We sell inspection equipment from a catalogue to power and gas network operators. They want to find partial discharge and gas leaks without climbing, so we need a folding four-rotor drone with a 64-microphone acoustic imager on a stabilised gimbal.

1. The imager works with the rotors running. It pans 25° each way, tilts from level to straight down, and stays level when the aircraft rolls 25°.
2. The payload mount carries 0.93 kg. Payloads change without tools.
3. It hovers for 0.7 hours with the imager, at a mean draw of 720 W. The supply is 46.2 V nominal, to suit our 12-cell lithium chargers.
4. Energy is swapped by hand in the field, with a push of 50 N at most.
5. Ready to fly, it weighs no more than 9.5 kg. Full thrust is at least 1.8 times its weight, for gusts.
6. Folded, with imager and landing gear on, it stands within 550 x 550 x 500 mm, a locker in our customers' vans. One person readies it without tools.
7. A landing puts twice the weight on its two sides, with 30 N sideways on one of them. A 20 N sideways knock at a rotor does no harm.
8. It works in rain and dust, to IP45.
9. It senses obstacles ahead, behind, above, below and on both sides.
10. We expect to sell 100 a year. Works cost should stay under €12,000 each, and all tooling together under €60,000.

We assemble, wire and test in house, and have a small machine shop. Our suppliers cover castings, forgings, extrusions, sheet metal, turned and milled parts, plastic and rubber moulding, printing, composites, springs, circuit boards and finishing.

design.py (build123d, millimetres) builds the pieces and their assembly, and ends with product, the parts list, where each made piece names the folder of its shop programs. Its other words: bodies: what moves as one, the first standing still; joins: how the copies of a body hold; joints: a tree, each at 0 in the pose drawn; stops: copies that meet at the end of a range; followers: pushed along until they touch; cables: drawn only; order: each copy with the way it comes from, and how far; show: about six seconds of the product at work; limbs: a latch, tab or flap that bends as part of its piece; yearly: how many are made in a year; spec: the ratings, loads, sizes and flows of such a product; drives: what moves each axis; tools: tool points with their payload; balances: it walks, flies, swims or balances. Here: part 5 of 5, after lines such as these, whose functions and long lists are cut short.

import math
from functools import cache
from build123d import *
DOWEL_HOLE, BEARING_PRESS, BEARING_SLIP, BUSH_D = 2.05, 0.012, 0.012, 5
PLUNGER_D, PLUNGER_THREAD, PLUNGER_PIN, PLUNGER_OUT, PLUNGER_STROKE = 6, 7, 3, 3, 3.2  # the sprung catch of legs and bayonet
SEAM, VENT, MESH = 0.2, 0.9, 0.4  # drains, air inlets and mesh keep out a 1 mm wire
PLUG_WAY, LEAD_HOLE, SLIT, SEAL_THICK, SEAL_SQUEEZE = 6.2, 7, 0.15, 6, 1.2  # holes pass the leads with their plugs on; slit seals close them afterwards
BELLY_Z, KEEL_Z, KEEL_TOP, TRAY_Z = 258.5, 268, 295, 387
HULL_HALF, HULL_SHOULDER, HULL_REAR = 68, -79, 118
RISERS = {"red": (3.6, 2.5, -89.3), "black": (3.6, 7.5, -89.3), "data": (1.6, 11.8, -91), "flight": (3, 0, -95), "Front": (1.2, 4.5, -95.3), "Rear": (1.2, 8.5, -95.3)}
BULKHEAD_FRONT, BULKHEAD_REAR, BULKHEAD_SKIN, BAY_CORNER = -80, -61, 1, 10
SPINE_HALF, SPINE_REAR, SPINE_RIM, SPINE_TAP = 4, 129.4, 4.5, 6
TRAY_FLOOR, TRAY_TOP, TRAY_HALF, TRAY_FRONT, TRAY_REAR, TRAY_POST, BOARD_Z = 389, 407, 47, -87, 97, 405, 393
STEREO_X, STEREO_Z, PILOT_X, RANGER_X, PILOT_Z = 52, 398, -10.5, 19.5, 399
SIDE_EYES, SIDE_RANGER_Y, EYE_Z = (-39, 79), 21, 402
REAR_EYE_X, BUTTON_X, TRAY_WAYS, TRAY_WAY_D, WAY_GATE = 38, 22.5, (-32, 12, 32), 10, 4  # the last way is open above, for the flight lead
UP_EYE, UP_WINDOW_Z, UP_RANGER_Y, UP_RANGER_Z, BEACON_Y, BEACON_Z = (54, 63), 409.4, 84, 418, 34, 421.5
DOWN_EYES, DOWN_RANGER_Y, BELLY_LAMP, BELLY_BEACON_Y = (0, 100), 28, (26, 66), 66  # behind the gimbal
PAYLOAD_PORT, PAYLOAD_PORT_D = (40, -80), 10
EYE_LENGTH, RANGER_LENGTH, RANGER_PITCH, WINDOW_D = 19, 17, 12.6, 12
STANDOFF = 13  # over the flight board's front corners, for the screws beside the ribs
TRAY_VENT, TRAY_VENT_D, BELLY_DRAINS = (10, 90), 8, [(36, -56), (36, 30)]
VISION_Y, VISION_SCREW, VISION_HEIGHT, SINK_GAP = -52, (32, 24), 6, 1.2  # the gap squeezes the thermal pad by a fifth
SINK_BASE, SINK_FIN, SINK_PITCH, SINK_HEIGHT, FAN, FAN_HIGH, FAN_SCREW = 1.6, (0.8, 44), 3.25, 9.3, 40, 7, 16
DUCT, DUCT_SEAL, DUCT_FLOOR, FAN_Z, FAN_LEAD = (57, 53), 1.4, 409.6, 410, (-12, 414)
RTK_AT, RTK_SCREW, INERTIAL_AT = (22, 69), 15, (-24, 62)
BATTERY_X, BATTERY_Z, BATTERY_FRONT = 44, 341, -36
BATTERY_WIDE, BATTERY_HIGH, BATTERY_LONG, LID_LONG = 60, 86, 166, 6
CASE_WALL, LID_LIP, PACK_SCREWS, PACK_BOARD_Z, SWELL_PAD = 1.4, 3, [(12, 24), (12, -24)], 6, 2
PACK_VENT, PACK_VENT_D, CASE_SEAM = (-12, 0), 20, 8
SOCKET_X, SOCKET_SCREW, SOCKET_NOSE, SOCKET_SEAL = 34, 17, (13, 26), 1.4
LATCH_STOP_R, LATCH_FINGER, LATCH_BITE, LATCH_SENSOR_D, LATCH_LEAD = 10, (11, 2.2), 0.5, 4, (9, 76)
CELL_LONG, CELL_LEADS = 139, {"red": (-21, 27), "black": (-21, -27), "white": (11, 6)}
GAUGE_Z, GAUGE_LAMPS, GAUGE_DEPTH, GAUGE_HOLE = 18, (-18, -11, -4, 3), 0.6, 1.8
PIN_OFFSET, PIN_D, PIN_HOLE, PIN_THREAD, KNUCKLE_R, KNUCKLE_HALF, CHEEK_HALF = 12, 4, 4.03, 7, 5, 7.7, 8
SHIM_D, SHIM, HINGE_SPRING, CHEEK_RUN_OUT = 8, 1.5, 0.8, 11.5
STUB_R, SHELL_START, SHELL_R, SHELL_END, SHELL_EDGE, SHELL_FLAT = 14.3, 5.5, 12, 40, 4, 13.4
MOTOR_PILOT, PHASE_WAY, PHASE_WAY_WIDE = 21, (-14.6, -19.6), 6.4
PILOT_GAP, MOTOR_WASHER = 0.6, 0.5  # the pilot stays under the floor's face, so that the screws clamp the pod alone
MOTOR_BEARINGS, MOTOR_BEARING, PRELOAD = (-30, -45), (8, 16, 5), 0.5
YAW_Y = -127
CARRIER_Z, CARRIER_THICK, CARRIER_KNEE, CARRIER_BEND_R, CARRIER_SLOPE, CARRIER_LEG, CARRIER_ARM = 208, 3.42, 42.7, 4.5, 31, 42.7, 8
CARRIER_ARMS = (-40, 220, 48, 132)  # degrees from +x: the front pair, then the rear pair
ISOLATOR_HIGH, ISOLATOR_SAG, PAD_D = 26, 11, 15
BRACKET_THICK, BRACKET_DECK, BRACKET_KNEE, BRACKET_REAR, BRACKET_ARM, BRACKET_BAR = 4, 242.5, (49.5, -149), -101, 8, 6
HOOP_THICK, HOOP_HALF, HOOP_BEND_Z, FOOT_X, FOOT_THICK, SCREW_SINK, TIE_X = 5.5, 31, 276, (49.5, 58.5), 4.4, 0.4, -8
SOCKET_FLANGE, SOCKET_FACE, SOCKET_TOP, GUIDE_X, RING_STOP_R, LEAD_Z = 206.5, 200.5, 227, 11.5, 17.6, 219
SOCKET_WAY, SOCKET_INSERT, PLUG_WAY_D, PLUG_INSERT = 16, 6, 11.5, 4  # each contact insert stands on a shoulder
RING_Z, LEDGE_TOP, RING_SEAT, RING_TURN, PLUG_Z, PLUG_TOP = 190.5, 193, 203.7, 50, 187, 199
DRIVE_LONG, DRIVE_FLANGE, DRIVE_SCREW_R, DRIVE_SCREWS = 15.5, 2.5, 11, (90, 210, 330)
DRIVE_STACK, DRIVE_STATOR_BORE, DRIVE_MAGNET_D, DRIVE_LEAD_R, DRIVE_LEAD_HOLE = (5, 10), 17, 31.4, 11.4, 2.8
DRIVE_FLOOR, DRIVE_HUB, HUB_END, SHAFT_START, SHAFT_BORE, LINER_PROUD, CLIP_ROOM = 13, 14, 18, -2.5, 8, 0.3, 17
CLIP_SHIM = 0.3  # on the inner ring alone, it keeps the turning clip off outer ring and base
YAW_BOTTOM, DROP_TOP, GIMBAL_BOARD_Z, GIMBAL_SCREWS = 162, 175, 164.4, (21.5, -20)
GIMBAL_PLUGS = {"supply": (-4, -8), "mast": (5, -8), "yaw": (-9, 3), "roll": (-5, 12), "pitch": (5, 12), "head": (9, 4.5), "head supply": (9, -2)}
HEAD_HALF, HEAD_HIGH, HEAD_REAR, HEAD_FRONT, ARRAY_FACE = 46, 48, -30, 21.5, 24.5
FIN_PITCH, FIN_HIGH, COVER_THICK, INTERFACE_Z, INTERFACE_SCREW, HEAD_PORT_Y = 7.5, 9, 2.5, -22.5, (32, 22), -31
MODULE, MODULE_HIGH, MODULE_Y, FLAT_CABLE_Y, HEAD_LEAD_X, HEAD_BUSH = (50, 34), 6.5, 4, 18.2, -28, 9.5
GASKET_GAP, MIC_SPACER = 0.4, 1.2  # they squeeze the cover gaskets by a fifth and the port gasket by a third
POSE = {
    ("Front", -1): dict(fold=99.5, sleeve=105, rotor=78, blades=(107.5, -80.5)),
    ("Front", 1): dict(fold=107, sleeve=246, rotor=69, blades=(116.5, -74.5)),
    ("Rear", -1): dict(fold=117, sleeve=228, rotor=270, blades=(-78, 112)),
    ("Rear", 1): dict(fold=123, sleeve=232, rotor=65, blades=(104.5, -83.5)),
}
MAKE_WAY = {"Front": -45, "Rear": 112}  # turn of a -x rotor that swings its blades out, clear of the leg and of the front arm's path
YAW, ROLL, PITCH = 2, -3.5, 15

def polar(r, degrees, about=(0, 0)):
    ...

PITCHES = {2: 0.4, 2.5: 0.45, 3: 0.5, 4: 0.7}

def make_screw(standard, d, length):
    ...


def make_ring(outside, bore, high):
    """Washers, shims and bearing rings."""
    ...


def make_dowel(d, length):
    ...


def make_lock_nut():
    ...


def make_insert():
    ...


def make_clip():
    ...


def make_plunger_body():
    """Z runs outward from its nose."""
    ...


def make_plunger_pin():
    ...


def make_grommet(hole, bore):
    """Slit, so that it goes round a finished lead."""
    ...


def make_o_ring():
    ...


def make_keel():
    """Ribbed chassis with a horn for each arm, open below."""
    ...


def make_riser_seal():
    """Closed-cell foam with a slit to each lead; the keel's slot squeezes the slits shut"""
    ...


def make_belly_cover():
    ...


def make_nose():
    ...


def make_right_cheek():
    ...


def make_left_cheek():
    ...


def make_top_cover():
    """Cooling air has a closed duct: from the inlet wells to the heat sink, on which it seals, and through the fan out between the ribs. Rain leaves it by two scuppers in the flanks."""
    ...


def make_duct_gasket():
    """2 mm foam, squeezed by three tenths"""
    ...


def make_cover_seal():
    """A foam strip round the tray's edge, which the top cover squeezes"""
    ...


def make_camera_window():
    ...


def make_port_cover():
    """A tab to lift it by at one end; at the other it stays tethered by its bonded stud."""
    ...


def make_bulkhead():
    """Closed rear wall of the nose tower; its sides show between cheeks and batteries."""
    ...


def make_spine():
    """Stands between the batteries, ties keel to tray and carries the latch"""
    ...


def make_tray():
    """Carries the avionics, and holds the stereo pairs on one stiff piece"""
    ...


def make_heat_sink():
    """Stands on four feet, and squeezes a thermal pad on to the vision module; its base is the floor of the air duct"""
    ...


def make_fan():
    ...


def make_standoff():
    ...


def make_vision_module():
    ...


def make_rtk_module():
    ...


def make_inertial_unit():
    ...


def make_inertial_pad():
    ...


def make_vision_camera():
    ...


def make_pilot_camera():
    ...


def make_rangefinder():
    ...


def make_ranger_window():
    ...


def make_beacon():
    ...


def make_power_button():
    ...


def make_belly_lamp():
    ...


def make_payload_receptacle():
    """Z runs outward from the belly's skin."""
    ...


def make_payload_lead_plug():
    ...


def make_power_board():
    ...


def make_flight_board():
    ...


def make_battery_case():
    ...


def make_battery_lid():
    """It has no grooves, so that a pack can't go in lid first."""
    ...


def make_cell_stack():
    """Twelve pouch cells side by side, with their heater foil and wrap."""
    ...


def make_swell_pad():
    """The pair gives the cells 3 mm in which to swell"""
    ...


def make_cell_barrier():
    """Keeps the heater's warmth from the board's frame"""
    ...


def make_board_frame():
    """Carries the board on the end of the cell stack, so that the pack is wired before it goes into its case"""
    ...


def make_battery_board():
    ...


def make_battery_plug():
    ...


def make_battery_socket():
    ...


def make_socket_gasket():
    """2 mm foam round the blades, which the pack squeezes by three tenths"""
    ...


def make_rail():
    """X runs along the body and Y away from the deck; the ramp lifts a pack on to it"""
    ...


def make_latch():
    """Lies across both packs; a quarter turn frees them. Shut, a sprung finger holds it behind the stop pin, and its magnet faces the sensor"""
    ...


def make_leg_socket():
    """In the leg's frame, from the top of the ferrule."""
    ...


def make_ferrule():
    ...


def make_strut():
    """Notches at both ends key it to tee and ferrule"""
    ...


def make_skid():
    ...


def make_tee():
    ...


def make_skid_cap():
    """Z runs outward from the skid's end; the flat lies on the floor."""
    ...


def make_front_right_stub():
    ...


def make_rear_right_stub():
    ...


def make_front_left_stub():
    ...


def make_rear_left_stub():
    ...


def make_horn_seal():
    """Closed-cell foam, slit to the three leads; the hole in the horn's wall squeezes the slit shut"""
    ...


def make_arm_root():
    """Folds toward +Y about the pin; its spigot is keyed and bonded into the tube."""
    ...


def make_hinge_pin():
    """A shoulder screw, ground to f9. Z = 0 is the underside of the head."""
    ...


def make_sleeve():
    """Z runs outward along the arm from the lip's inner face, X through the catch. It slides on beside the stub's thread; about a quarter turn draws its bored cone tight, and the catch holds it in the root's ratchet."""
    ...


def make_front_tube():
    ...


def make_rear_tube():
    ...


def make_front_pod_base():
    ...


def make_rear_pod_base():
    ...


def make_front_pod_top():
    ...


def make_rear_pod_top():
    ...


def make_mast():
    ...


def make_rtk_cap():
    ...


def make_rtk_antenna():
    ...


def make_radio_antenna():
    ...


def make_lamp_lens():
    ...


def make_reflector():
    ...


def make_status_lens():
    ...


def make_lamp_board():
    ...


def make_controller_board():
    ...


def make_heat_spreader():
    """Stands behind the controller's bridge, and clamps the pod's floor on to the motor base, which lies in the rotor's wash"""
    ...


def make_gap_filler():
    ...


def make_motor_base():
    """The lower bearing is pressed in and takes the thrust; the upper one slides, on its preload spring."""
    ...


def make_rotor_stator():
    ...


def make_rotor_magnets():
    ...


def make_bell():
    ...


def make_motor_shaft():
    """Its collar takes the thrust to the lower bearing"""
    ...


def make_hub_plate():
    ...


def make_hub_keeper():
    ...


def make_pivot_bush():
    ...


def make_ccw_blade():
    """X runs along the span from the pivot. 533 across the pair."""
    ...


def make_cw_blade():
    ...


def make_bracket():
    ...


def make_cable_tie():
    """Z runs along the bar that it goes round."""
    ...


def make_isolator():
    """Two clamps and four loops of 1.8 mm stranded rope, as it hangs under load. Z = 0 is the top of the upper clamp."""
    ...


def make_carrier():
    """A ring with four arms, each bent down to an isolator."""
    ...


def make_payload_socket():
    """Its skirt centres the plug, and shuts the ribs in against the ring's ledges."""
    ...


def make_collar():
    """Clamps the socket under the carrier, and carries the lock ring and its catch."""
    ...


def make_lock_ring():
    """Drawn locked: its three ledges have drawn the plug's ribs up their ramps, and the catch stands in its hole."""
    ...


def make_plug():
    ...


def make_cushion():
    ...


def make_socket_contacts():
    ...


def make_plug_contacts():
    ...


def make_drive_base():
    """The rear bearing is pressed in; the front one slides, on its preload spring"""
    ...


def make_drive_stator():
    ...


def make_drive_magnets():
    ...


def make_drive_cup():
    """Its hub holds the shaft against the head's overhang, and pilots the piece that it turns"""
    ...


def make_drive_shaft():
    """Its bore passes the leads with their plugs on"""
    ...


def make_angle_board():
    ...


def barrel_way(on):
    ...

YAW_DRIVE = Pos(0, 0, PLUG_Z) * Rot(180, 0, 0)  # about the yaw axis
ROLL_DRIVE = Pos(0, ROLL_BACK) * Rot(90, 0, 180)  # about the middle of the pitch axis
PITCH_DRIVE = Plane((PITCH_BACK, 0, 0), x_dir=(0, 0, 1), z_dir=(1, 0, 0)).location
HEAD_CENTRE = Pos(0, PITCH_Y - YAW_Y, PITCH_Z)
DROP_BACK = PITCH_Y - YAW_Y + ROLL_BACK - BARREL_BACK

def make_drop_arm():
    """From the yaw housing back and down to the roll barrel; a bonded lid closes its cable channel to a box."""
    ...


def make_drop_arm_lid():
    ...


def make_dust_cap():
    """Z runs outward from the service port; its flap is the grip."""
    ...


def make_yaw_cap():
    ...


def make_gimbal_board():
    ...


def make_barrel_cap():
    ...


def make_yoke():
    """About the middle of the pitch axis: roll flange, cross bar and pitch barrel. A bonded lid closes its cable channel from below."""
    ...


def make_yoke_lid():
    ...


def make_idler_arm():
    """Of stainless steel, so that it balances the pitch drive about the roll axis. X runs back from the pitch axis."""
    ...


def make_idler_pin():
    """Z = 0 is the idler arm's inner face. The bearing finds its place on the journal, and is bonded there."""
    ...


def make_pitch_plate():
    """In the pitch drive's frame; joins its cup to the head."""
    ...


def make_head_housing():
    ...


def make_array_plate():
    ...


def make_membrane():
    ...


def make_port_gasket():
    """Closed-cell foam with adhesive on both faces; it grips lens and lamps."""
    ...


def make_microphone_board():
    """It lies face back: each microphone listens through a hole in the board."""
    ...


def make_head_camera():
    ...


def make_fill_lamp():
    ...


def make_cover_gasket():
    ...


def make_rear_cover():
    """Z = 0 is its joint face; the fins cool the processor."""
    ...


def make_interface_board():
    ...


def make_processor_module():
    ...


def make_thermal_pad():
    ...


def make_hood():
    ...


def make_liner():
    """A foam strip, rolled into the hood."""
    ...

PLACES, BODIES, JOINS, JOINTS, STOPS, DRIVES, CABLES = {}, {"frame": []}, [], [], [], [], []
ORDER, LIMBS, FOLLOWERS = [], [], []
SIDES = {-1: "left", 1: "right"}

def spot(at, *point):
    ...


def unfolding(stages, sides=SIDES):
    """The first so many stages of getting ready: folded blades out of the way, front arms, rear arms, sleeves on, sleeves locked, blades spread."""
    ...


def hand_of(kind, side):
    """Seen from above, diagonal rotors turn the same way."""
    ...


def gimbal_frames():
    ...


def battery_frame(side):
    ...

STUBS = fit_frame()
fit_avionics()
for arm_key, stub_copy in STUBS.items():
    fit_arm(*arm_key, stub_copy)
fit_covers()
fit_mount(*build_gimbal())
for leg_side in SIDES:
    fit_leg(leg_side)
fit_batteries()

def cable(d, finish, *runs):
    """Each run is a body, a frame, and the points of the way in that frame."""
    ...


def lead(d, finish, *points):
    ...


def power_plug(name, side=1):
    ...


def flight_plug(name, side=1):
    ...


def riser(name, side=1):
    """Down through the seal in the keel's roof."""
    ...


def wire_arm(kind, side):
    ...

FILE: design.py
def wire_body():
    for side in SIDES:
        x, y, z = power_plug("pack", side)
        for finish, way in (("red", 1), ("black", -1)):
            lane = side * RISERS[finish][1]
            lead(3.6, finish, (side * SOCKET_X, BULKHEAD_REAR - 4, BATTERY_Z - side * way * 6), (side * 30, -84, BATTERY_Z - 7 - side * way * 4), (lane + side * 4, -89.3, 314), *riser(finish, side),
                 (lane + side * 1.5, -83.5, 277.5), (lane + side * 4, -72, 271.5), (x - side * 2 * way, y - 16 + 2 * way, 270), (x, y + 3.6 * way, z))
        lead(1.6, "white", (side * SOCKET_X, BULKHEAD_REAR - 4, BATTERY_Z), (side * 33, -84, 338), (side * 16, -90, 312), *riser("data", side), (side * 12.5, -86, 283), (side * 10 - 4, -76, 281), (-30, -58, 277), (-39, -40, 275),
             power_plug("pack data"))
        lead(1.2, "black", (side * STEREO_X, TRAY_FRONT + 2, STEREO_Z), (side * 51, -80, 404), (side * 47, -76, 409.5), (side * 41, -72, 404), (side * 38.5, -69, 398), (side * 34, -67, BOARD_Z + 4), (side * 28, -67, BOARD_Z + 4))
        lead(1.2, "black", (side * (TRAY_HALF - 2), SIDE_EYES[0], EYE_Z), (side * 40, SIDE_EYES[0], 400), (side * 36, SIDE_EYES[0], BOARD_Z + 4), (side * 28, SIDE_EYES[0], BOARD_Z + 4))
        lead(1.2, "black", (side * TRAY_HALF, SIDE_RANGER_Y, EYE_Z), (side * 39, SIDE_RANGER_Y, EYE_Z - 1), flight_plug("side ranger", side))
        lead(1.2, "black", (side * (TRAY_HALF - 2), SIDE_EYES[1], EYE_Z), (side * 41, 74, EYE_Z), (side * 41, 50, 401), flight_plug("side eye", side))
        lead(1.2, "black", (side * (UP_EYE[0] - 5.5), UP_EYE[1], BOARD_Z + 1), (side * 43.5, UP_EYE[1], BOARD_Z + 1), (side * 39.5, 59.5, 396.5), (side * 37, 52, 398.5), (side * 26, 44, 399), flight_plug("up eye", side))
        lead(1.2, "black", (side * REAR_EYE_X, TRAY_REAR - 2, EYE_Z), (side * 40, 88, 404), (side * 40, 56, 405), (side * 18, 45, 402), flight_plug("rear eye", side))
        lead(1.4, "white", (side * BELLY_LAMP[0], BELLY_LAMP[1], BELLY_Z + 5), (side * 24, 62, 272), power_plug("lamp", side))
    lead(3, "black", power_plug("flight"), (-36, -26, 272), (-12, -60, 267), (0, -80, 270), (0, -91, 277.5), *reversed(riser("flight")), (3, -95.5, 314), (30, -98, 380), (32, -94, PILOT_Z - 2), (32.5, -84, PILOT_Z - 1), (39.5, -79, 396), (41.5, -68, 394), (41.5, -30, 394), (36, -21, 398), (26, -17, 400), flight_plug("power"))
    lead(1.2, "black", (PILOT_X, TRAY_FRONT + 2, PILOT_Z), (PILOT_X, -80, PILOT_Z - 1.8), (PILOT_X, VISION_Y - 21, BOARD_Z + 4))
    lead(1.2, "black", (RANGER_X, RANGER_LENGTH - 123, PILOT_Z), (15, -96, PILOT_Z), (12, -86, PILOT_Z + 1), (6, -81.5, 404), (-32, -81.5, 406), (-39.5, -76, 402), (-40, -66, 396), (-40, -26, 396), (-30, -19, 400), flight_plug("front ranger"))
    x, z = FAN_LEAD
    lead(1.2, "red", (x, VISION_Y + FAN / 2, z), (x, -20, z), (x + 4, 12, z), (x - 6, 22, 411), (x - 14, 12, 408), (x - 5, -4, 404), flight_plug("fan"))
    for name, finish, x, top in (("vision supply", "red", -8.5, 400), ("vision link", "black", 9, 400), ("vision eyes", "black", 2, 403)):
        plug = flight_plug(name)
        lead(1.6, finish, (x, VISION_Y + 21, BOARD_Z + 4), (x, -23, BOARD_Z + 4), ((x + plug[0]) / 2, plug[1] - 5.5, top), plug)
    lead(1.4, "white", (0, BEACON_Y, BEACON_Z - 5), (2, 30, 411), (4, 0, 411), (13, -7, 410), (19, 2, 409), (6, 34, 405), flight_plug("beacon"))
    lead(1.2, "black", (0, UP_RANGER_Y, UP_RANGER_Z - 1 - RANGER_LENGTH), (0, 80, 396), (0, 72, 397), (-2, 50, 407), (-3, 8, 407), (-9, 2, 406), (-13, 9, 405), (-6, 24, 403), flight_plug("up ranger"))
    lead(1.2, "black", (0, TRAY_REAR, EYE_Z), (0, 93, 399), (-5, 86, 395), (-7, 50, 401), (-13, 35, 402), flight_plug("rear ranger"))
    lead(1.2, "black", (BUTTON_X, HULL_REAR - 11, EYE_Z), (BUTTON_X, 99, EYE_Z), (BUTTON_X, 92, EYE_Z), (26, 50, 406), (30, 4, 406), (23, -3, 405), (17, 4, 404), (13, 23, 403), flight_plug("button"))
    lead(1.6, "black", (INERTIAL_AT[0], INERTIAL_AT[1] - 12, 400), (-23, 44, 402), (-23, 35, 402), flight_plug("inertial"))
    lead(1.6, "black", (RTK_AT[0] - 5, RTK_AT[1] - 10, BOARD_Z + 3), (19, 48, 401), (22, 35, 402), flight_plug("rtk"))
    lead(1.2, "black", (0, DOWN_EYES[0] - 5.5, BELLY_Z + 13), (0, -9.5, 273), power_plug("front eye"))
    lead(1.2, "black", (0, DOWN_EYES[1] - 5.5, BELLY_Z + 15), (0, 66, 273), power_plug("rear eye"))
    lead(1.2, "black", (12, DOWN_RANGER_Y, BELLY_Z + 10), (20, DOWN_RANGER_Y - 4, 267), (36, 7, 270), power_plug("ranger"))
    x, y = LATCH_LEAD
    lead(1.2, "white", (0, SPINE_REAR - 12, BATTERY_Z - LATCH_STOP_R), (0, 108, 329), (x - 2, 92, 320), (x, y + 2, 306), (x, y, 298), (x, y, 290), (x - 8, y - 6, 277), (-40, 58, 273), (-44, 14, 273), power_plug("latch"))
    lead(1.4, "white", (0, BELLY_BEACON_Y, BELLY_Z + 5), (-3, 61, 270), (-3, 47, 273), power_plug("beacon"))
    lead(3.2, "black", power_plug("payload"), (43, -26, 272), (45, -52, 272), (45, -68, 274), (42, -78, 272), (*PAYLOAD_PORT, BELLY_Z + 7))
    lead(3.2, "black", (*PAYLOAD_PORT, BELLY_Z - 16), (38, -80.5, 234), (24, -84, 224), (3, -97, LEAD_Z), (0, YAW_Y + 18, LEAD_Z), (0, YAW_Y + 9, LEAD_Z),
         (0, YAW_Y + 3, 215), (0, YAW_Y, SOCKET_FACE + SOCKET_INSERT))
    bar = [(TIE_X - 2, *polar(4.6, 45 * k, (BRACKET_REAR, BRACKET_DECK))) for k in range(-2, 6)]  # the payload's tether: a steel rope with a crimped loop round the bracket and another round the carrier
    arm = Pos(0, YAW_Y) * Rot(0, 0, CARRIER_ARMS[3])
    cable(1, "black", ("frame", Pos(), [*bar, (TIE_X - 6, BRACKET_REAR + 1, 237.5), (-24, -93, 240), (-34, -92, 234), (-33, -97, 222)]),
          ("frame", arm, [(36, *polar(5.2, 90 - 45 * k, (0, CARRIER_Z + CARRIER_THICK / 2))) for k in range(1, 9)]))
    for side, hand in SIDES.items():
        for finish, at in CELL_LEADS.items():
            cable(1.6 if finish == "white" else 3, finish, (f"{hand} battery", battery_frame(side), [(*at, BATTERY_LONG - LID_LONG - CELL_LONG), (*at, PACK_BOARD_Z + 1.6)]))


def wire_gimbal():
    yawed, rolled, head_at = gimbal_frames()
    axis, roll_at, pitch_at, board = Pos(0, YAW_Y), yawed * HEAD_CENTRE * ROLL_DRIVE, rolled * PITCH_DRIVE, GIMBAL_BOARD_Z + 1
    to_pads, way_at = [(0, -DRIVE_LEAD_R, -1), (0, -DRIVE_LEAD_R, DRIVE_FLANGE + 0.8)], barrel_way(Plane.XY).location
    bore = lambda x, z: [(x, 0, z)]

    def way(x, *heights):
        return [spot(way_at, x, -2, height) for height in heights]

    def drop(x, plug):
        start = [(*GIMBAL_PLUGS[plug], board), (x / 2 + 3, 17, 167.3), (x / 2 + 5.8, 24, 167.6)]
        return [("yaw", yawed, start + [(x + 4, 34, 168.5), (x, 43, 168.4), (x, 49.5, 165.8), (x, DROP_BACK - 9.5, 140), (x, DROP_BACK - 6.8, 133), (x, DROP_BACK - 6.5, 113)]), ("yaw", roll_at, way(-x, 9, 2))]

    def yoke(x):
        along = [(-3, 82.5, x), (-9, 81, x), (-48, 80.8, x), (-55, 77.7, x), (-59.7, 71, x), (-60, 38, x), (-61.3, 26, x)]
        return [("yaw", roll_at, [(x, -6.5, -3.7), (x, -1.5, -2.9), *bore(x, 2)]), ("roll", roll_at, bore(x, HUB_END + 6)), ("roll", rolled, along), ("roll", pitch_at, way(x, 9, 2))]

    for x, y, plug in ((1.2, -0.8, "mast"), (-0.7, -1.3, "supply"), (-1, 1, "yaw")):
        at = GIMBAL_PLUGS[plug]
        cable(1.6, "black", ("plug", axis, [(x, y, PLUG_TOP - PLUG_INSERT), (x, y, PLUG_Z)]), ("yaw", yawed, [(x - at[0] / 9, y - at[1] / 9, 173), (at[0] / 4, at[1] / 4, 168), (*at, board + 0.8)]))
    cable(1.2, "grey", ("plug", axis, [(0, 3, PLUG_TOP - PLUG_INSERT), (0, 4.8, PLUG_Z + 3.8), (0, 8.5, PLUG_Z + 1.6)]), ("plug", axis * YAW_DRIVE, to_pads))
    cable(1.2, "grey", *drop(0, "roll"), ("yaw", roll_at, to_pads[1:]))
    cable(1.2, "grey", *drop(-1.4, "pitch"), *yoke(1.2), ("roll", pitch_at, to_pads[1:]))
    cable(1.2, "black", *drop(1.4, "head"), *yoke(-1.2), ("roll", pitch_at, [(-1.2, -6.5, -3.7), (-1.2, -1.5, -2.9), *bore(-1.2, 2)]), ("pitch", pitch_at, bore(0, HUB_END)),
          ("pitch", head_at, [(-37, 0, 0), (-30, 0, -8), (HEAD_LEAD_X, 0, INTERFACE_Z + 1.6)]))
    cable(0.5, "white", ("pitch", head_at, [(0, FLAT_CABLE_Y, INTERFACE_Z + 1.6), (0, 12, 0), (0, FLAT_CABLE_Y, HEAD_FRONT - 2.8)]))


for arm_key in POSE:
    wire_arm(*arm_key)
wire_body()
wire_gimbal()


def flying(turns, **gimbal):
    rotors = {f"{kind.lower()} {SIDES[side]} rotor": -side * MAKE_WAY[kind] + 360 * turns * hand_of(kind, side) for kind, side in POSE}
    return {"move": {**rotors, **gimbal}, "seconds": 1.2, "steady": True}


SHOW = [{"move": move, "seconds": seconds} for move, seconds in zip(unfolding(6), (0.6, 0.9, 0.9, 0.5, 0.3, 0.7))]
SHOW += [flying(2, pitch=-100, roll=ROLL), flying(4, pitch=-45, yaw=27, roll=20), flying(6, yaw=-30, roll=-22), flying(8, pitch=-PITCH, yaw=-YAW, roll=ROLL)]

# ---------------------------------------------------------------- The pieces

SHELL_GREY, FRAME_GREY, STUB_GREY, STUB_METAL, BLACK = "#505056 paint", "#434346 paint", "#434346 plastic", "#434346 anodised", "#1d1d20 plastic"
BLACK_METAL, BLACK_FOAM, CARBON, BOARD_GREEN = "#19191b anodised", "#242426 foam", "#29292c plastic", "green plastic"
ROTOR_MOTOR, GIMBAL_MOTOR = "frameless outrunner motor 6009, 24 slots, 28 poles, 46 V 15 A, coils potted", "frameless gimbal motor 2705, 12 slots, 14 poles, 12 V 1.5 A"
PLUNGER, THIN_BEARING = "spring-loaded indexing plunger M6, pin 3, 3 to 9 N", "thin-section ball bearing 6700ZZ, 10 x 15 x 4"
GAP_FILLER = "two-part silicone gap filler, 3.5 W/mK"


def made(name, material, finish, **more):
    return {name: {"folder": name.lower().replace(" ", "_"), "material": material, "finish": finish, **more}}


def unit(bought, grams, finish, **more):
    return {"bought": bought, "grams": grams, "finish": finish, **more}


def inside(d, points, start, end):
    return [{"male": False, "d": d, "pitch": PITCHES[d], "from": [x, y, start], "to": [x, y, end]} for x, y in points]


def outside(d, pitch, start, end):
    return {"male": True, "d": d, "pitch": pitch, "from": [0, 0, start], "to": [0, 0, end]}


PIECES = {
    **made("Keel", "aluminium 6061-T6", FRAME_GREY),
    **made("Bulkhead", "aluminium 6061-T6", FRAME_GREY),
    **made("Spine", "aluminium 6061-T6", FRAME_GREY),
    **made("Tray", "aluminium 6061-T6", "aluminium"),
    **made("Heat sink", "aluminium 6061-T6", BLACK_METAL),
    **made("Nose", "PA12", SHELL_GREY),
    **made("Right cheek", "PA12", SHELL_GREY),
    **made("Left cheek", "PA12", SHELL_GREY),
    **made("Top cover", "PA12", SHELL_GREY),
    **made("Belly cover", "PA12", SHELL_GREY),
    **made("Port cover", "rubber EPDM", "#3c3c40 rubber"),
    **made("Ranger window", "acrylic", "#26281f plastic"),
    **made("Camera window", "acrylic", "clear"),
    **made("Duct gasket", "foam", BLACK_FOAM),
    **made("Cover seal", "foam", BLACK_FOAM),
    **made("Riser seal", "foam", BLACK_FOAM),
    **made("Horn seal", "foam", BLACK_FOAM),
    **made("Socket gasket", "foam", BLACK_FOAM),
    **made("Inertial pad", "foam", BLACK_FOAM),
    **made("Power board", "FR4", BOARD_GREEN),
    **made("Flight board", "FR4", BOARD_GREEN),
    **made("Rail", "acetal (POM)", BLACK),
    **made("Latch", "PA12", BLACK),
    **made("Battery case", "PC", BLACK),
    **made("Battery lid", "PA12", BLACK),
    **made("Battery board", "FR4", BOARD_GREEN),
    **made("Board frame", "PA12", BLACK),
    **made("Cell barrier", "phenolic laminate", "#6b3a1e plastic"),
    **made("Swell pad", "foam", BLACK_FOAM),

    **made("Leg socket", "PA12", STUB_GREY),
    **made("Ferrule", "aluminium 6061-T6", BLACK_METAL),
    **made("Tee", "PA12", BLACK),
    **made("Skid cap", "rubber EPDM", "#2c2c2e rubber"),
    **made("Front left stub", "aluminium 6061-T6", STUB_METAL),
    **made("Front right stub", "aluminium 6061-T6", STUB_METAL),
    **made("Rear left stub", "aluminium 6061-T6", STUB_METAL),
    **made("Rear right stub", "aluminium 6061-T6", STUB_METAL),
    **made("Arm root", "aluminium 6061-T6", STUB_METAL),
    **made("Sleeve", "PA12", BLACK),
    **made("Front pod base", "PA12", BLACK),
    **made("Rear pod base", "PA12", BLACK),
    **made("Front pod top", "PA12", BLACK),
    **made("Rear pod top", "PA12", BLACK),
    **made("Mast", "PA12", BLACK),
    **made("RTK cap", "PA12", BLACK),
    **made("Lamp lens", "acrylic", "clear"),
    **made("Reflector", "acrylic", "white plastic"),
    **made("Status lens", "acrylic", "clear"),
    **made("Lamp board", "FR4", BLACK),
    **made("Controller board", "FR4", BOARD_GREEN),
    **made("Heat spreader", "aluminium 6061-T6", "aluminium"),
    **made("Motor base", "aluminium 6061-T6", BLACK_METAL),
    **made("Bell", "aluminium 6061-T6", BLACK_METAL),
    **made("Motor shaft", "stainless steel 303", "stainless steel"),
    **made("Hub plate", "aluminium 6061-T6", BLACK_METAL),
    **made("Hub keeper", "aluminium 5052-H32", BLACK_METAL),
    **made("Pivot bush", "stainless steel 303", "stainless steel"),
    **made("CCW blade", "PA6-GF30", BLACK),
    **made("CW blade", "PA6-GF30", BLACK),
    **made("Bracket", "aluminium A356", "#1d1d20 paint"),
    **made("Carrier", "aluminium 5052-H32", BLACK_METAL),
    **made("Payload socket", "aluminium 6061-T6", BLACK_METAL),
    **made("Collar", "aluminium 6061-T6", BLACK_METAL),
    **made("Lock ring", "aluminium 6061-T6", BLACK_METAL),
    **made("Plug", "aluminium 6061-T6", BLACK_METAL),
    **made("Cushion", "foam", BLACK_FOAM),
    **made("Drive base", "aluminium 6061-T6", "aluminium"),
    **made("Drive cup", "aluminium 6061-T6", BLACK_METAL),
    **made("Drive shaft", "stainless steel 303", "stainless steel"),
    **made("Angle board", "FR4", BOARD_GREEN),
    **made("Gimbal board", "FR4", BOARD_GREEN),
    **made("Drop arm", "aluminium 6061-T6", BLACK_METAL),
    **made("Drop arm lid", "aluminium 5052-H32", BLACK_METAL),
    **made("Yoke", "aluminium 6061-T6", BLACK_METAL),
    **made("Yoke lid", "aluminium 5052-H32", BLACK_METAL),
    **made("Yaw cap", "PA12", BLACK),
    **made("Barrel cap", "PA12", BLACK),
    **made("Idler pin", "stainless steel 303", "stainless steel"),
    **made("Idler arm", "stainless steel 304", "#1d1d20 paint"),
    **made("Pitch plate", "aluminium 6061-T6", BLACK_METAL),
    **made("Head housing", "aluminium 6061-T6", BLACK_METAL),
    **made("Array plate", "aluminium 6061-T6", BLACK_METAL),
    **made("Rear cover", "aluminium 6061-T6", BLACK_METAL),
    **made("Port gasket", "foam", BLACK_FOAM),
    **made("Cover gasket", "silicone", "black rubber"),
    **made("Microphone board", "FR4", BOARD_GREEN),
    **made("Interface board", "FR4", BOARD_GREEN),
    **made("Hood", "PA12", BLACK),
    **made("Liner", "foam", BLACK_FOAM),
    "Vision camera": unit("monochrome camera module 3.3 V 0.3 W", 3, BLACK),
    "Pilot camera": unit("wide-angle camera module 960p 5 V 1 W", 22, BLACK),
    "Rangefinder": unit("infrared time-of-flight module 5 V 0.3 W", 4, "#15121c plastic"),
    "Beacon": unit("LED beacon 12 V 2 W", 3, "clear"),
    "Belly lamp": unit("LED spot lamp 12 V 3 W", 3, "clear"),
    "Power button": unit("sealed latching push button 8 mm, 60 V 0.1 A", 2, BLACK),
    "Vision module": unit("vision and 2.4/5.8 GHz radio module 12 V 15 W", 55, "aluminium"),
    "Fan": unit("fan 40 x 40 x 7, 12 V 1 W, IP68", 11, BLACK),
    "Outlet mesh": unit("die-cut stainless mesh disc 37.8, wire 0.2, openings 0.8", 0.6, "stainless steel"),
    "Standoff": unit("hexagon standoff M2.5 x 13, male and female", 0.5, "aluminium", threads=[outside(2.5, 0.45, 0, -6), *inside(2.5, [(0, 0)], STANDOFF, STANDOFF - 7)]),
    "Payload receptacle": unit("sealed M8 hybrid panel socket, 2 poles 6 A and 4 data poles", 3, BLACK, threads=[{**outside(8, 1, 1.5, -4.5), "male": False}]),
    "Payload lead plug": unit("sealed M8 hybrid cable plug, 2 poles 6 A and 4 data poles, soldered on after threading", 4, BLACK, threads=[outside(8, 1, 1.5, -4)]),
    "Latch sensor": unit("sealed reed sensor 4 x 12, 10 V 10 mA", 0.5, BLACK),
    "Latch magnet": unit("neodymium disc magnet 4 x 2", 0.2, "steel"),
    "Pack vent": unit("self-adhesive ePTFE vent 20 x 0.3, bursts at 0.3 bar", 0.1, "white plastic"),
    "Tray vent": unit("self-adhesive ePTFE vent 8 x 0.3", 0.02, "white plastic"),
    "Plunger body": unit(PLUNGER, 2.5, "blackened steel", threads=[outside(PLUNGER_D, 1, PLUNGER_THREAD, 0)]),
    "Plunger pin": unit(PLUNGER, 1.5, BLACK),
    "Gap filler": unit(GAP_FILLER, 1, "grey rubber", material="silicone"),
    "Pilot filler": unit(GAP_FILLER, 0.2, "grey rubber", material="silicone"),
    "Dust cap": unit("rubber dust cap with flap for a micro USB port", 0.5, "black rubber", material="rubber"),
    "RTK module": unit("dual-antenna RTK receiver module 3.3 V 1 W", 10, "aluminium"),
    "Inertial unit": unit("dual inertial and barometer unit 5 V 0.5 W", 30, "aluminium"),
    "Battery socket": unit("keyed blade battery connector 60 A with a short enable contact, aircraft half", 16, BLACK, threads=inside(2.5, [(0, SOCKET_SCREW), (0, -SOCKET_SCREW)], 0, 7)),
    "Battery plug": unit("keyed blade battery receptacle 60 A with a short enable contact, pack half", 8, BLACK),
    "Cell stack": unit("12S lithium polymer cells 46.2 V 5935 mAh with 40 W heater foil, thermistor and thermal cut-out", 1200, "aluminium"),
    "Strut": unit("woven carbon tube 25 x 23 x 231, notched at both ends", 28, CARBON),
    "Skid": unit("woven carbon tube 18 x 16 x 300", 25, CARBON),
    "Front tube": unit("carbon tube 25 x 23 x 243, notched at one end and cross-drilled at the other", 29, CARBON),
    "Rear tube": unit("carbon tube 25 x 23 x 231, notched at one end and cross-drilled at the other", 27, CARBON),
    "Rotor stator": unit(ROTOR_MOTOR, 135, "copper"),
    "Rotor magnets": unit(ROTOR_MOTOR, 46, "steel"),
    "Bell mesh": unit("die-cut stainless mesh ring 63 x 36, wire 0.2, openings 0.8", 1, "stainless steel"),
    "Base mesh": unit("die-cut stainless mesh ring 64 x 48, wire 0.2, openings 0.8", 0.7, "stainless steel"),
    "Radio antenna": unit("strip antenna 2.4/5.8 GHz with coaxial lead", 3, "white plastic"),
    "RTK antenna": unit("helical multi-band GNSS antenna 3.3 V with coaxial lead", 18, "brass"),
    "Isolator": unit("compact wire rope isolator, 1.6 mm stainless rope, M3", 9, "stainless steel", threads=inside(3, [(0, 0)], 0, -5) + inside(3, [(ISOLATOR_SAG, 0)], -ISOLATOR_HIGH, 5 - ISOLATOR_HIGH)),
    "Socket contacts": unit("keyed spring-pin payload connector, 20 poles of 1 A, six on each side of the supply", 3, BLACK),
    "Plug contacts": unit("keyed payload contact pad insert, 20 poles of 1 A, six on each side of the supply", 2, BLACK),
    "Drive stator": unit(GIMBAL_MOTOR, 16, "copper"),
    "Drive magnets": unit(GIMBAL_MOTOR, 7, "steel"),
    "Membrane": unit("die-cut ePTFE acoustic membrane 0.2", 1, BLACK),
    "Head camera": unit("colour camera module 5 MP, 63 degrees, 3.3 V 0.5 W", 4, BLACK),
    "Fill lamp": unit("white LED 5 mm 60 mA", 0.4, "white plastic"),
    "Processor module": unit("FPGA and processor module, 8 GB RAM, 16 GB flash, 5 V 7 W", 24, "aluminium"),
    "Thermal pad": unit("silicone thermal pad 40 x 30 x 1.5, 5 W/mK", 5, "grey rubber", material="silicone"),
    "Hinge pin": unit("low-head shoulder screw 4 x 28, M3, class 12.9", 3.6, "blackened steel", material="alloy steel 42CrMo4", threads=[outside(3, 0.5, 0.6 - 2 * STUB_R, 0.6 - 2 * STUB_R - PIN_THREAD)]),
    "Shim": unit("acetal thrust washer 4.2 x 8 x 1.5", 0.1, "white plastic"),
    "Wave washer M4": unit("nested three-wave spring 4.3 x 8, free 1.2, 60 N at 0.8", 0.1, "stainless steel"),
    "Rotor preload spring": unit("three-wave bearing spring 12.5 x 15.8, free 1.5, 20 N at 0.5", 0.1, "stainless steel"),
    "Drive preload spring": unit("three-wave bearing spring 13 x 14.8, free 1.5, 15 N at 0.5", 0.1, "stainless steel"),
    "Wave washer M5": unit("three-wave spring 5.3 x 10, free 1.3, 30 N at 0.5", 0.1, "stainless steel"),
    "Spring washer M3": unit("conical spring washer 3.2 x 5.5 x 0.45, free 0.6", 0.05, "blackened steel"),
    "Clip shim": unit("steel shim 10 x 12 x 0.3", 0.1, "steel"),
    "Grommet": unit("split rubber grommet for a 10 mm hole in a 2 mm wall", 0.3, "black rubber", material="rubber"),
    "Small grommet": unit("split rubber sealing grommet for a 7 mm hole in a 2 mm wall and a 1.2 mm lead", 0.2, "black rubber", material="rubber"),
    "Cable tie": unit("nylon cable tie 2.5 x 100, trimmed", 0.1, "white plastic"),
    "Cable bush": unit("nylon cable bush 5 x 3.6 x 8", 0.1, BLACK),
    "Wide cable bush": unit("nylon cable bush 9.5 x 7.8 x 7", 0.2, BLACK),
    "Light pipe": unit("acrylic light pipe for a 1.8 mm hole", 0.01, "clear"),
    "Nylon washer": unit("nylon washer 5.3 x 15 x 1", 0.2, BLACK),
    "Latch spring": unit("three-wave spring 5.3 x 10, free 1.8, 100 N at 0.8", 0.2, "stainless steel"),
    "Spacer": unit("aluminium spacer 4 x 2.2 x 1.2", 0.03, "aluminium"),
    "Shaft liner": unit("polyimide cable sleeve 8 x 7.7", 0.1, "#b8742a plastic"),
    "Yoke liner": unit("polyimide cable bush 8 x 7.7", 0.02, "#b8742a plastic"),
    "Flange liner": unit("polyimide cable bush 2.8 x 2.6", 0.01, "#b8742a plastic"),
    "Wide washer M3": unit("ISO7093 M3 large washer", 0.4, "blackened steel"),
    "Bearing 688 outer ring": {"bought": "BEARING 688"},
    "Bearing 688 inner ring": {"bought": "BEARING 688"},
    "Bearing 685 outer ring": {"bought": "BEARING 685"},
    "Bearing 685 inner ring": {"bought": "BEARING 685"},
    "Bearing 6700 outer ring": unit(THIN_BEARING, 1.1, "steel"),
    "Bearing 6700 inner ring": unit(THIN_BEARING, 0.8, "steel"),
    "O-ring": {"bought": "ORING 25x1.5"},
    "Clip": unit("external circlip DIN 471, 10 x 1", 0.3, "blackened steel", material="spring steel", flexible=True),
    "Washer M4": {"bought": "ISO7089 M4"},
    "Insert M6": {"bought": "INSERT M6x7"},
    "Lock nut M3": {"bought": "ISO10511 M3"},
    "Dowel 2x4": {"bought": "ISO2338 2x4"},
    "Dowel 2x6": {"bought": "ISO2338 2x6"},
    "Dowel 3x6": {"bought": "ISO2338 3x6"},
    "Dowel 3x24": {"bought": "ISO2338 3x24"},
    "Dowel 2x8": {"bought": "ISO2338 2x8"},
    "Screw 2.2x16": {"bought": "TAPPING 2.2x16", "finish": "blackened steel"},
    "Screw 2.2x6.5": {"bought": "TAPPING 2.2x6.5", "finish": "blackened steel"},
    "Screw 2.2x9.5": {"bought": "TAPPING 2.2x9.5", "finish": "blackened steel"},
    "Screw 2.9x13": {"bought": "TAPPING 2.9x13", "finish": "blackened steel"},
    "Screw 2.2x13": {"bought": "TAPPING 2.2x13", "finish": "blackened steel"},
    "Screw M2.5x10": {"bought": "ISO7380 M2.5x10", "finish": "blackened steel"},
    "Screw M2.5x14": {"bought": "ISO7380 M2.5x14", "finish": "blackened steel"},
    "Screw M2.5x6": {"bought": "ISO7380 M2.5x6", "finish": "blackened steel"},
    "Screw M2.5x8": {"bought": "ISO7380 M2.5x8", "finish": "blackened steel"},
    "Screw M2.5x8 countersunk": {"bought": "ISO10642 M2.5x8", "finish": "blackened steel"},
    "Screw M2x4": {"bought": "ISO7045 M2x4", "finish": "blackened steel"},
    "Screw M2x5": {"bought": "ISO7045 M2x5", "finish": "blackened steel"},
    "Screw M2x6": {"bought": "ISO7045 M2x6", "finish": "blackened steel"},
    "Screw M2x8": {"bought": "ISO7045 M2x8", "finish": "blackened steel"},
    "Screw M3x12": {"bought": "ISO7380 M3x12", "finish": "blackened steel"},
    "Screw M3x14": {"bought": "ISO7380 M3x14", "finish": "blackened steel"},
    "Screw M3x10 countersunk": {"bought": "ISO10642 M3x10", "finish": "stainless steel"},
    "Screw M3x20 countersunk": {"bought": "ISO10642 M3x20", "finish": "blackened steel"},
    "Screw M3x20": {"bought": "ISO7380 M3x20", "finish": "blackened steel"},
    "Screw M3x6": {"bought": "ISO7380 M3x6", "finish": "blackened steel"},
    "Screw M3x8": {"bought": "ISO7380 M3x8", "finish": "blackened steel"},
    "Screw M3x8 cap": {"bought": "ISO4762 M3x8", "finish": "blackened steel"},
    "Screw M4x14 cap": {"bought": "ISO4762 M4x14", "finish": "blackened steel"},
    "Screw M4x8": {"bought": "ISO7380 M4x8", "finish": "blackened steel"},
}

if __name__ == "__main__":
    assembly = Compound(children=[
        *[at * make_keel() for at in PLACES["Keel"]],  # Keel
        *[at * make_bulkhead() for at in PLACES["Bulkhead"]],  # Bulkhead
        *[at * make_spine() for at in PLACES["Spine"]],  # Spine
        *[at * make_tray() for at in PLACES["Tray"]],  # Tray
        *[at * make_heat_sink() for at in PLACES["Heat sink"]],  # Heat sink
        *[at * make_nose() for at in PLACES["Nose"]],  # Nose
        *[at * make_right_cheek() for at in PLACES["Right cheek"]],  # Right cheek
        *[at * make_left_cheek() for at in PLACES["Left cheek"]],  # Left cheek
        *[at * make_top_cover() for at in PLACES["Top cover"]],  # Top cover
        *[at * make_belly_cover() for at in PLACES["Belly cover"]],  # Belly cover
        *[at * make_port_cover() for at in PLACES["Port cover"]],  # Port cover
        *[at * make_ranger_window() for at in PLACES["Ranger window"]],  # Ranger window
        *[at * make_camera_window() for at in PLACES["Camera window"]],  # Camera window
        *[at * make_duct_gasket() for at in PLACES["Duct gasket"]],  # Duct gasket
        *[at * make_cover_seal() for at in PLACES["Cover seal"]],  # Cover seal
        *[at * make_riser_seal() for at in PLACES["Riser seal"]],  # Riser seal
        *[at * make_horn_seal() for at in PLACES["Horn seal"]],  # Horn seal
        *[at * make_socket_gasket() for at in PLACES["Socket gasket"]],  # Socket gasket
        *[at * make_inertial_pad() for at in PLACES["Inertial pad"]],  # Inertial pad
        *[at * make_power_board() for at in PLACES["Power board"]],  # Power board
        *[at * make_flight_board() for at in PLACES["Flight board"]],  # Flight board
        *[at * make_rail() for at in PLACES["Rail"]],  # Rail
        *[at * make_latch() for at in PLACES["Latch"]],  # Latch
        *[at * make_battery_case() for at in PLACES["Battery case"]],  # Battery case
        *[at * make_battery_lid() for at in PLACES["Battery lid"]],  # Battery lid
        *[at * make_battery_board() for at in PLACES["Battery board"]],  # Battery board
        *[at * make_board_frame() for at in PLACES["Board frame"]],  # Board frame
        *[at * make_cell_barrier() for at in PLACES["Cell barrier"]],  # Cell barrier
        *[at * make_swell_pad() for at in PLACES["Swell pad"]],  # Swell pad
        *[at * make_leg_socket() for at in PLACES["Leg socket"]],  # Leg socket
        *[at * make_ferrule() for at in PLACES["Ferrule"]],  # Ferrule
        *[at * make_tee() for at in PLACES["Tee"]],  # Tee
        *[at * make_skid_cap() for at in PLACES["Skid cap"]],  # Skid cap
        *[at * make_front_left_stub() for at in PLACES["Front left stub"]],  # Front left stub
        *[at * make_front_right_stub() for at in PLACES["Front right stub"]],  # Front right stub
        *[at * make_rear_left_stub() for at in PLACES["Rear left stub"]],  # Rear left stub
        *[at * make_rear_right_stub() for at in PLACES["Rear right stub"]],  # Rear right stub
        *[at * make_arm_root() for at in PLACES["Arm root"]],  # Arm root
        *[at * make_sleeve() for at in PLACES["Sleeve"]],  # Sleeve
        *[at * make_front_pod_base() for at in PLACES["Front pod base"]],  # Front pod base
        *[at * make_rear_pod_base() for at in PLACES["Rear pod base"]],  # Rear pod base
        *[at * make_front_pod_top() for at in PLACES["Front pod top"]],  # Front pod top
        *[at * make_rear_pod_top() for at in PLACES["Rear pod top"]],  # Rear pod top
        *[at * make_mast() for at in PLACES["Mast"]],  # Mast
        *[at * make_rtk_cap() for at in PLACES["RTK cap"]],  # RTK cap
        *[at * make_lamp_lens() for at in PLACES["Lamp lens"]],  # Lamp lens
        *[at * make_reflector() for at in PLACES["Reflector"]],  # Reflector
        *[at * make_status_lens() for at in PLACES["Status lens"]],  # Status lens
        *[at * make_lamp_board() for at in PLACES["Lamp board"]],  # Lamp board
        *[at * make_controller_board() for at in PLACES["Controller board"]],  # Controller board
        *[at * make_heat_spreader() for at in PLACES["Heat spreader"]],  # Heat spreader
        *[at * make_motor_base() for at in PLACES["Motor base"]],  # Motor base
        *[at * make_bell() for at in PLACES["Bell"]],  # Bell
        *[at * make_motor_shaft() for at in PLACES["Motor shaft"]],  # Motor shaft
        *[at * make_hub_plate() for at in PLACES["Hub plate"]],  # Hub plate
        *[at * make_hub_keeper() for at in PLACES["Hub keeper"]],  # Hub keeper
        *[at * make_pivot_bush() for at in PLACES["Pivot bush"]],  # Pivot bush
        *[at * make_ccw_blade() for at in PLACES["CCW blade"]],  # CCW blade
        *[at * make_cw_blade() for at in PLACES["CW blade"]],  # CW blade
        *[at * make_bracket() for at in PLACES["Bracket"]],  # Bracket
        *[at * make_carrier() for at in PLACES["Carrier"]],  # Carrier
        *[at * make_payload_socket() for at in PLACES["Payload socket"]],  # Payload socket
        *[at * make_collar() for at in PLACES["Collar"]],  # Collar
        *[at * make_lock_ring() for at in PLACES["Lock ring"]],  # Lock ring
        *[at * make_plug() for at in PLACES["Plug"]],  # Plug
        *[at * make_cushion() for at in PLACES["Cushion"]],  # Cushion
        *[at * make_drive_base() for at in PLACES["Drive base"]],  # Drive base
        *[at * make_drive_cup() for at in PLACES["Drive cup"]],  # Drive cup
        *[at * make_drive_shaft() for at in PLACES["Drive shaft"]],  # Drive shaft
        *[at * make_angle_board() for at in PLACES["Angle board"]],  # Angle board
        *[at * make_gimbal_board() for at in PLACES["Gimbal board"]],  # Gimbal board
        *[at * make_drop_arm() for at in PLACES["Drop arm"]],  # Drop arm
        *[at * make_drop_arm_lid() for at in PLACES["Drop arm lid"]],  # Drop arm lid
        *[at * make_yoke() for at in PLACES["Yoke"]],  # Yoke
        *[at * make_yoke_lid() for at in PLACES["Yoke lid"]],  # Yoke lid
        *[at * make_yaw_cap() for at in PLACES["Yaw cap"]],  # Yaw cap
        *[at * make_barrel_cap() for at in PLACES["Barrel cap"]],  # Barrel cap
        *[at * make_idler_pin() for at in PLACES["Idler pin"]],  # Idler pin
        *[at * make_idler_arm() for at in PLACES["Idler arm"]],  # Idler arm
        *[at * make_pitch_plate() for at in PLACES["Pitch plate"]],  # Pitch plate
        *[at * make_head_housing() for at in PLACES["Head housing"]],  # Head housing
        *[at * make_array_plate() for at in PLACES["Array plate"]],  # Array plate
        *[at * make_rear_cover() for at in PLACES["Rear cover"]],  # Rear cover
        *[at * make_port_gasket() for at in PLACES["Port gasket"]],  # Port gasket
        *[at * make_cover_gasket() for at in PLACES["Cover gasket"]],  # Cover gasket
        *[at * make_microphone_board() for at in PLACES["Microphone board"]],  # Microphone board
        *[at * make_interface_board() for at in PLACES["Interface board"]],  # Interface board
        *[at * make_hood() for at in PLACES["Hood"]],  # Hood
        *[at * make_liner() for at in PLACES["Liner"]],  # Liner
        *[at * make_vision_camera() for at in PLACES["Vision camera"]],  # Vision camera
        *[at * make_pilot_camera() for at in PLACES["Pilot camera"]],  # Pilot camera
        *[at * make_rangefinder() for at in PLACES["Rangefinder"]],  # Rangefinder
        *[at * make_beacon() for at in PLACES["Beacon"]],  # Beacon
        *[at * make_belly_lamp() for at in PLACES["Belly lamp"]],  # Belly lamp
        *[at * make_power_button() for at in PLACES["Power button"]],  # Power button
        *[at * make_vision_module() for at in PLACES["Vision module"]],  # Vision module
        *[at * make_fan() for at in PLACES["Fan"]],  # Fan
        *[at * make_dowel(FAN - 2.2, MESH) for at in PLACES["Outlet mesh"]],  # Outlet mesh
        *[at * make_standoff() for at in PLACES["Standoff"]],  # Standoff
        *[at * make_payload_receptacle() for at in PLACES["Payload receptacle"]],  # Payload receptacle
        *[at * make_payload_lead_plug() for at in PLACES["Payload lead plug"]],  # Payload lead plug
        *[at * make_dowel(LATCH_SENSOR_D, 12) for at in PLACES["Latch sensor"]],  # Latch sensor
        *[at * make_dowel(4, 2) for at in PLACES["Latch magnet"]],  # Latch magnet
        *[at * make_dowel(PACK_VENT_D, 0.3) for at in PLACES["Pack vent"]],  # Pack vent
        *[at * make_dowel(TRAY_VENT_D, 0.3) for at in PLACES["Tray vent"]],  # Tray vent
        *[at * make_plunger_body() for at in PLACES["Plunger body"]],  # Plunger body
        *[at * make_plunger_pin() for at in PLACES["Plunger pin"]],  # Plunger pin
        *[at * make_gap_filler() for at in PLACES["Gap filler"]],  # Gap filler
        *[at * make_ring(MOTOR_PILOT - 0.6, MOTOR_BEARING[1] + 0.6, PILOT_GAP) for at in PLACES["Pilot filler"]],  # Pilot filler
        *[at * make_dust_cap() for at in PLACES["Dust cap"]],  # Dust cap
        *[at * make_rtk_module() for at in PLACES["RTK module"]],  # RTK module
        *[at * make_inertial_unit() for at in PLACES["Inertial unit"]],  # Inertial unit
        *[at * make_battery_socket() for at in PLACES["Battery socket"]],  # Battery socket
        *[at * make_battery_plug() for at in PLACES["Battery plug"]],  # Battery plug
        *[at * make_cell_stack() for at in PLACES["Cell stack"]],  # Cell stack
        *[at * make_strut() for at in PLACES["Strut"]],  # Strut
        *[at * make_skid() for at in PLACES["Skid"]],  # Skid
        *[at * make_front_tube() for at in PLACES["Front tube"]],  # Front tube
        *[at * make_rear_tube() for at in PLACES["Rear tube"]],  # Rear tube
        *[at * make_rotor_stator() for at in PLACES["Rotor stator"]],  # Rotor stator
        *[at * make_rotor_magnets() for at in PLACES["Rotor magnets"]],  # Rotor magnets
        *[at * make_ring(63, 36, MESH) for at in PLACES["Bell mesh"]],  # Bell mesh
        *[at * make_ring(64, 48, MESH) for at in PLACES["Base mesh"]],  # Base mesh
        *[at * make_radio_antenna() for at in PLACES["Radio antenna"]],  # Radio antenna
        *[at * make_rtk_antenna() for at in PLACES["RTK antenna"]],  # RTK antenna
        *[at * make_isolator() for at in PLACES["Isolator"]],  # Isolator
        *[at * make_socket_contacts() for at in PLACES["Socket contacts"]],  # Socket contacts
        *[at * make_plug_contacts() for at in PLACES["Plug contacts"]],  # Plug contacts
        *[at * make_drive_stator() for at in PLACES["Drive stator"]],  # Drive stator
        *[at * make_drive_magnets() for at in PLACES["Drive magnets"]],  # Drive magnets
        *[at * make_membrane() for at in PLACES["Membrane"]],  # Membrane
        *[at * make_head_camera() for at in PLACES["Head camera"]],  # Head camera
        *[at * make_fill_lamp() for at in PLACES["Fill lamp"]],  # Fill lamp
        *[at * make_processor_module() for at in PLACES["Processor module"]],  # Processor module
        *[at * make_thermal_pad() for at in PLACES["Thermal pad"]],  # Thermal pad
        *[at * make_hinge_pin() for at in PLACES["Hinge pin"]],  # Hinge pin
        *[at * make_ring(SHIM_D, 4.2, SHIM) for at in PLACES["Shim"]],  # Shim
        *[at * make_ring(SHIM_D, 4.3, HINGE_SPRING) for at in PLACES["Wave washer M4"]],  # Wave washer M4
        *[at * make_ring(15.8, 12.5, PRELOAD) for at in PLACES["Rotor preload spring"]],  # Rotor preload spring
        *[at * make_ring(14.8, 13, PRELOAD) for at in PLACES["Drive preload spring"]],  # Drive preload spring
        *[at * make_ring(10, 5.3, 0.5) for at in PLACES["Wave washer M5"]],  # Wave washer M5
        *[at * make_ring(5.5, 3.2, MOTOR_WASHER) for at in PLACES["Spring washer M3"]],  # Spring washer M3
        *[at * make_ring(12, 10.05, CLIP_SHIM) for at in PLACES["Clip shim"]],  # Clip shim
        *[at * make_grommet(TRAY_WAY_D, 7.6) for at in PLACES["Grommet"]],  # Grommet
        *[at * make_grommet(LEAD_HOLE, 1.2) for at in PLACES["Small grommet"]],  # Small grommet
        *[at * make_cable_tie() for at in PLACES["Cable tie"]],  # Cable tie
        *[at * make_ring(BUSH_D, 3.6, 8) for at in PLACES["Cable bush"]],  # Cable bush
        *[at * make_ring(HEAD_BUSH, 7.8, 7) for at in PLACES["Wide cable bush"]],  # Wide cable bush
        *[at * make_dowel(GAUGE_HOLE - 0.05, 1.9) for at in PLACES["Light pipe"]],  # Light pipe
        *[at * make_ring(15, 5.3, 1) for at in PLACES["Nylon washer"]],  # Nylon washer
        *[at * make_ring(10, 5.3, 0.8) for at in PLACES["Latch spring"]],  # Latch spring
        *[at * make_ring(4, 2.2, MIC_SPACER) for at in PLACES["Spacer"]],  # Spacer
        *[at * make_ring(SHAFT_BORE - 0.03, 7.7, HUB_END - SHAFT_START + 2 * LINER_PROUD) for at in PLACES["Shaft liner"]],  # Shaft liner
        *[at * make_ring(SHAFT_BORE - 0.03, 7.7, 2.5) for at in PLACES["Yoke liner"]],  # Yoke liner
        *[at * make_ring(DRIVE_LEAD_HOLE - 0.03, 2.6, DRIVE_FLANGE) for at in PLACES["Flange liner"]],  # Flange liner
        *[at * make_ring(9, 3.2, 0.8) for at in PLACES["Wide washer M3"]],  # Wide washer M3
        *[at * make_ring(16, 11, 5) for at in PLACES["Bearing 688 outer ring"]],  # Bearing 688 outer ring
        *[at * make_ring(10.6, 8, 5) for at in PLACES["Bearing 688 inner ring"]],  # Bearing 688 inner ring
        *[at * make_ring(11, 7.3, 5) for at in PLACES["Bearing 685 outer ring"]],  # Bearing 685 outer ring
        *[at * make_ring(6.9, 5, 5) for at in PLACES["Bearing 685 inner ring"]],  # Bearing 685 inner ring
        *[at * make_ring(15, 12.8, 4) for at in PLACES["Bearing 6700 outer ring"]],  # Bearing 6700 outer ring
        *[at * make_ring(12.5, 10, 4) for at in PLACES["Bearing 6700 inner ring"]],  # Bearing 6700 inner ring
        *[at * make_o_ring() for at in PLACES["O-ring"]],  # O-ring
        *[at * make_clip() for at in PLACES["Clip"]],  # Clip
        *[at * make_insert() for at in PLACES["Insert M6"]],  # Insert M6
        *[at * make_ring(9, 4.3, 0.8) for at in PLACES["Washer M4"]],  # Washer M4
        *[at * make_lock_nut() for at in PLACES["Lock nut M3"]],  # Lock nut M3
        *[at * make_dowel(2, 4) for at in PLACES["Dowel 2x4"]],  # Dowel 2x4
        *[at * make_dowel(2, 6) for at in PLACES["Dowel 2x6"]],  # Dowel 2x6
        *[at * make_dowel(3, 6) for at in PLACES["Dowel 3x6"]],  # Dowel 3x6
        *[at * make_dowel(3, 24) for at in PLACES["Dowel 3x24"]],  # Dowel 3x24
        *[at * make_dowel(2, 8) for at in PLACES["Dowel 2x8"]],  # Dowel 2x8
        *[at * make_screw("TAPPING", 2.2, 16) for at in PLACES["Screw 2.2x16"]],  # Screw 2.2x16
        *[at * make_screw("TAPPING", 2.2, 6.5) for at in PLACES["Screw 2.2x6.5"]],  # Screw 2.2x6.5

        *[at * make_screw("TAPPING", 2.2, 9.5) for at in PLACES["Screw 2.2x9.5"]],  # Screw 2.2x9.5
        *[at * make_screw("TAPPING", 2.9, 13) for at in PLACES["Screw 2.9x13"]],  # Screw 2.9x13
        *[at * make_screw("TAPPING", 2.2, 13) for at in PLACES["Screw 2.2x13"]],  # Screw 2.2x13
        *[at * make_screw("ISO7380", 2.5, 10) for at in PLACES["Screw M2.5x10"]],  # Screw M2.5x10
        *[at * make_screw("ISO7380", 2.5, 14) for at in PLACES["Screw M2.5x14"]],  # Screw M2.5x14
        *[at * make_screw("ISO7380", 2.5, 6) for at in PLACES["Screw M2.5x6"]],  # Screw M2.5x6
        *[at * make_screw("ISO7380", 2.5, 8) for at in PLACES["Screw M2.5x8"]],  # Screw M2.5x8
        *[at * make_screw("ISO10642", 2.5, 8) for at in PLACES["Screw M2.5x8 countersunk"]],  # Screw M2.5x8 countersunk
        *[at * make_screw("ISO7045", 2, 4) for at in PLACES["Screw M2x4"]],  # Screw M2x4
        *[at * make_screw("ISO7045", 2, 5) for at in PLACES["Screw M2x5"]],  # Screw M2x5
        *[at * make_screw("ISO7045", 2, 6) for at in PLACES["Screw M2x6"]],  # Screw M2x6
        *[at * make_screw("ISO7045", 2, 8) for at in PLACES["Screw M2x8"]],  # Screw M2x8
        *[at * make_screw("ISO7380", 3, 12) for at in PLACES["Screw M3x12"]],  # Screw M3x12
        *[at * make_screw("ISO7380", 3, 14) for at in PLACES["Screw M3x14"]],  # Screw M3x14
        *[at * make_screw("ISO10642", 3, 10) for at in PLACES["Screw M3x10 countersunk"]],  # Screw M3x10 countersunk
        *[at * make_screw("ISO10642", 3, 20) for at in PLACES["Screw M3x20 countersunk"]],  # Screw M3x20 countersunk
        *[at * make_screw("ISO7380", 3, 20) for at in PLACES["Screw M3x20"]],  # Screw M3x20
        *[at * make_screw("ISO7380", 3, 6) for at in PLACES["Screw M3x6"]],  # Screw M3x6
        *[at * make_screw("ISO7380", 3, 8) for at in PLACES["Screw M3x8"]],  # Screw M3x8
        *[at * make_screw("ISO4762", 3, 8) for at in PLACES["Screw M3x8 cap"]],  # Screw M3x8 cap
        *[at * make_screw("ISO4762", 4, 14) for at in PLACES["Screw M4x14 cap"]],  # Screw M4x14 cap
        *[at * make_screw("ISO7380", 4, 8) for at in PLACES["Screw M4x8"]],  # Screw M4x8
    ])


product = {
    "name": "Folding industrial quadcopter with acoustic imager",
    "yearly": 100,
    "pieces": PIECES,
    "bodies": BODIES,
    "joins": JOINS,
    "joints": JOINTS,
    "stops": STOPS,
    "limbs": LIMBS,
    "followers": FOLLOWERS,
    "drives": DRIVES,
    "tools": [{"on": "Payload socket-1", "at": [0, YAW_Y, SOCKET_FACE], "payload_kg": 0.93}, {"on": "Array plate-1", "at": spot(gimbal_frames()[2], 0, 0, ARRAY_FACE), "payload_kg": 0}],
    "balances": True,
    "cables": CABLES,
    "order": ORDER,
    "show": SHOW,
    "spec": {"grams": 7130, "size": [None, None, 430], "volts": 46.2, "watts": 720, "run_hours": 0.7, "ip": 45, "hot": {"Cell stack-1": 45, "Cell stack-2": 45}},
}
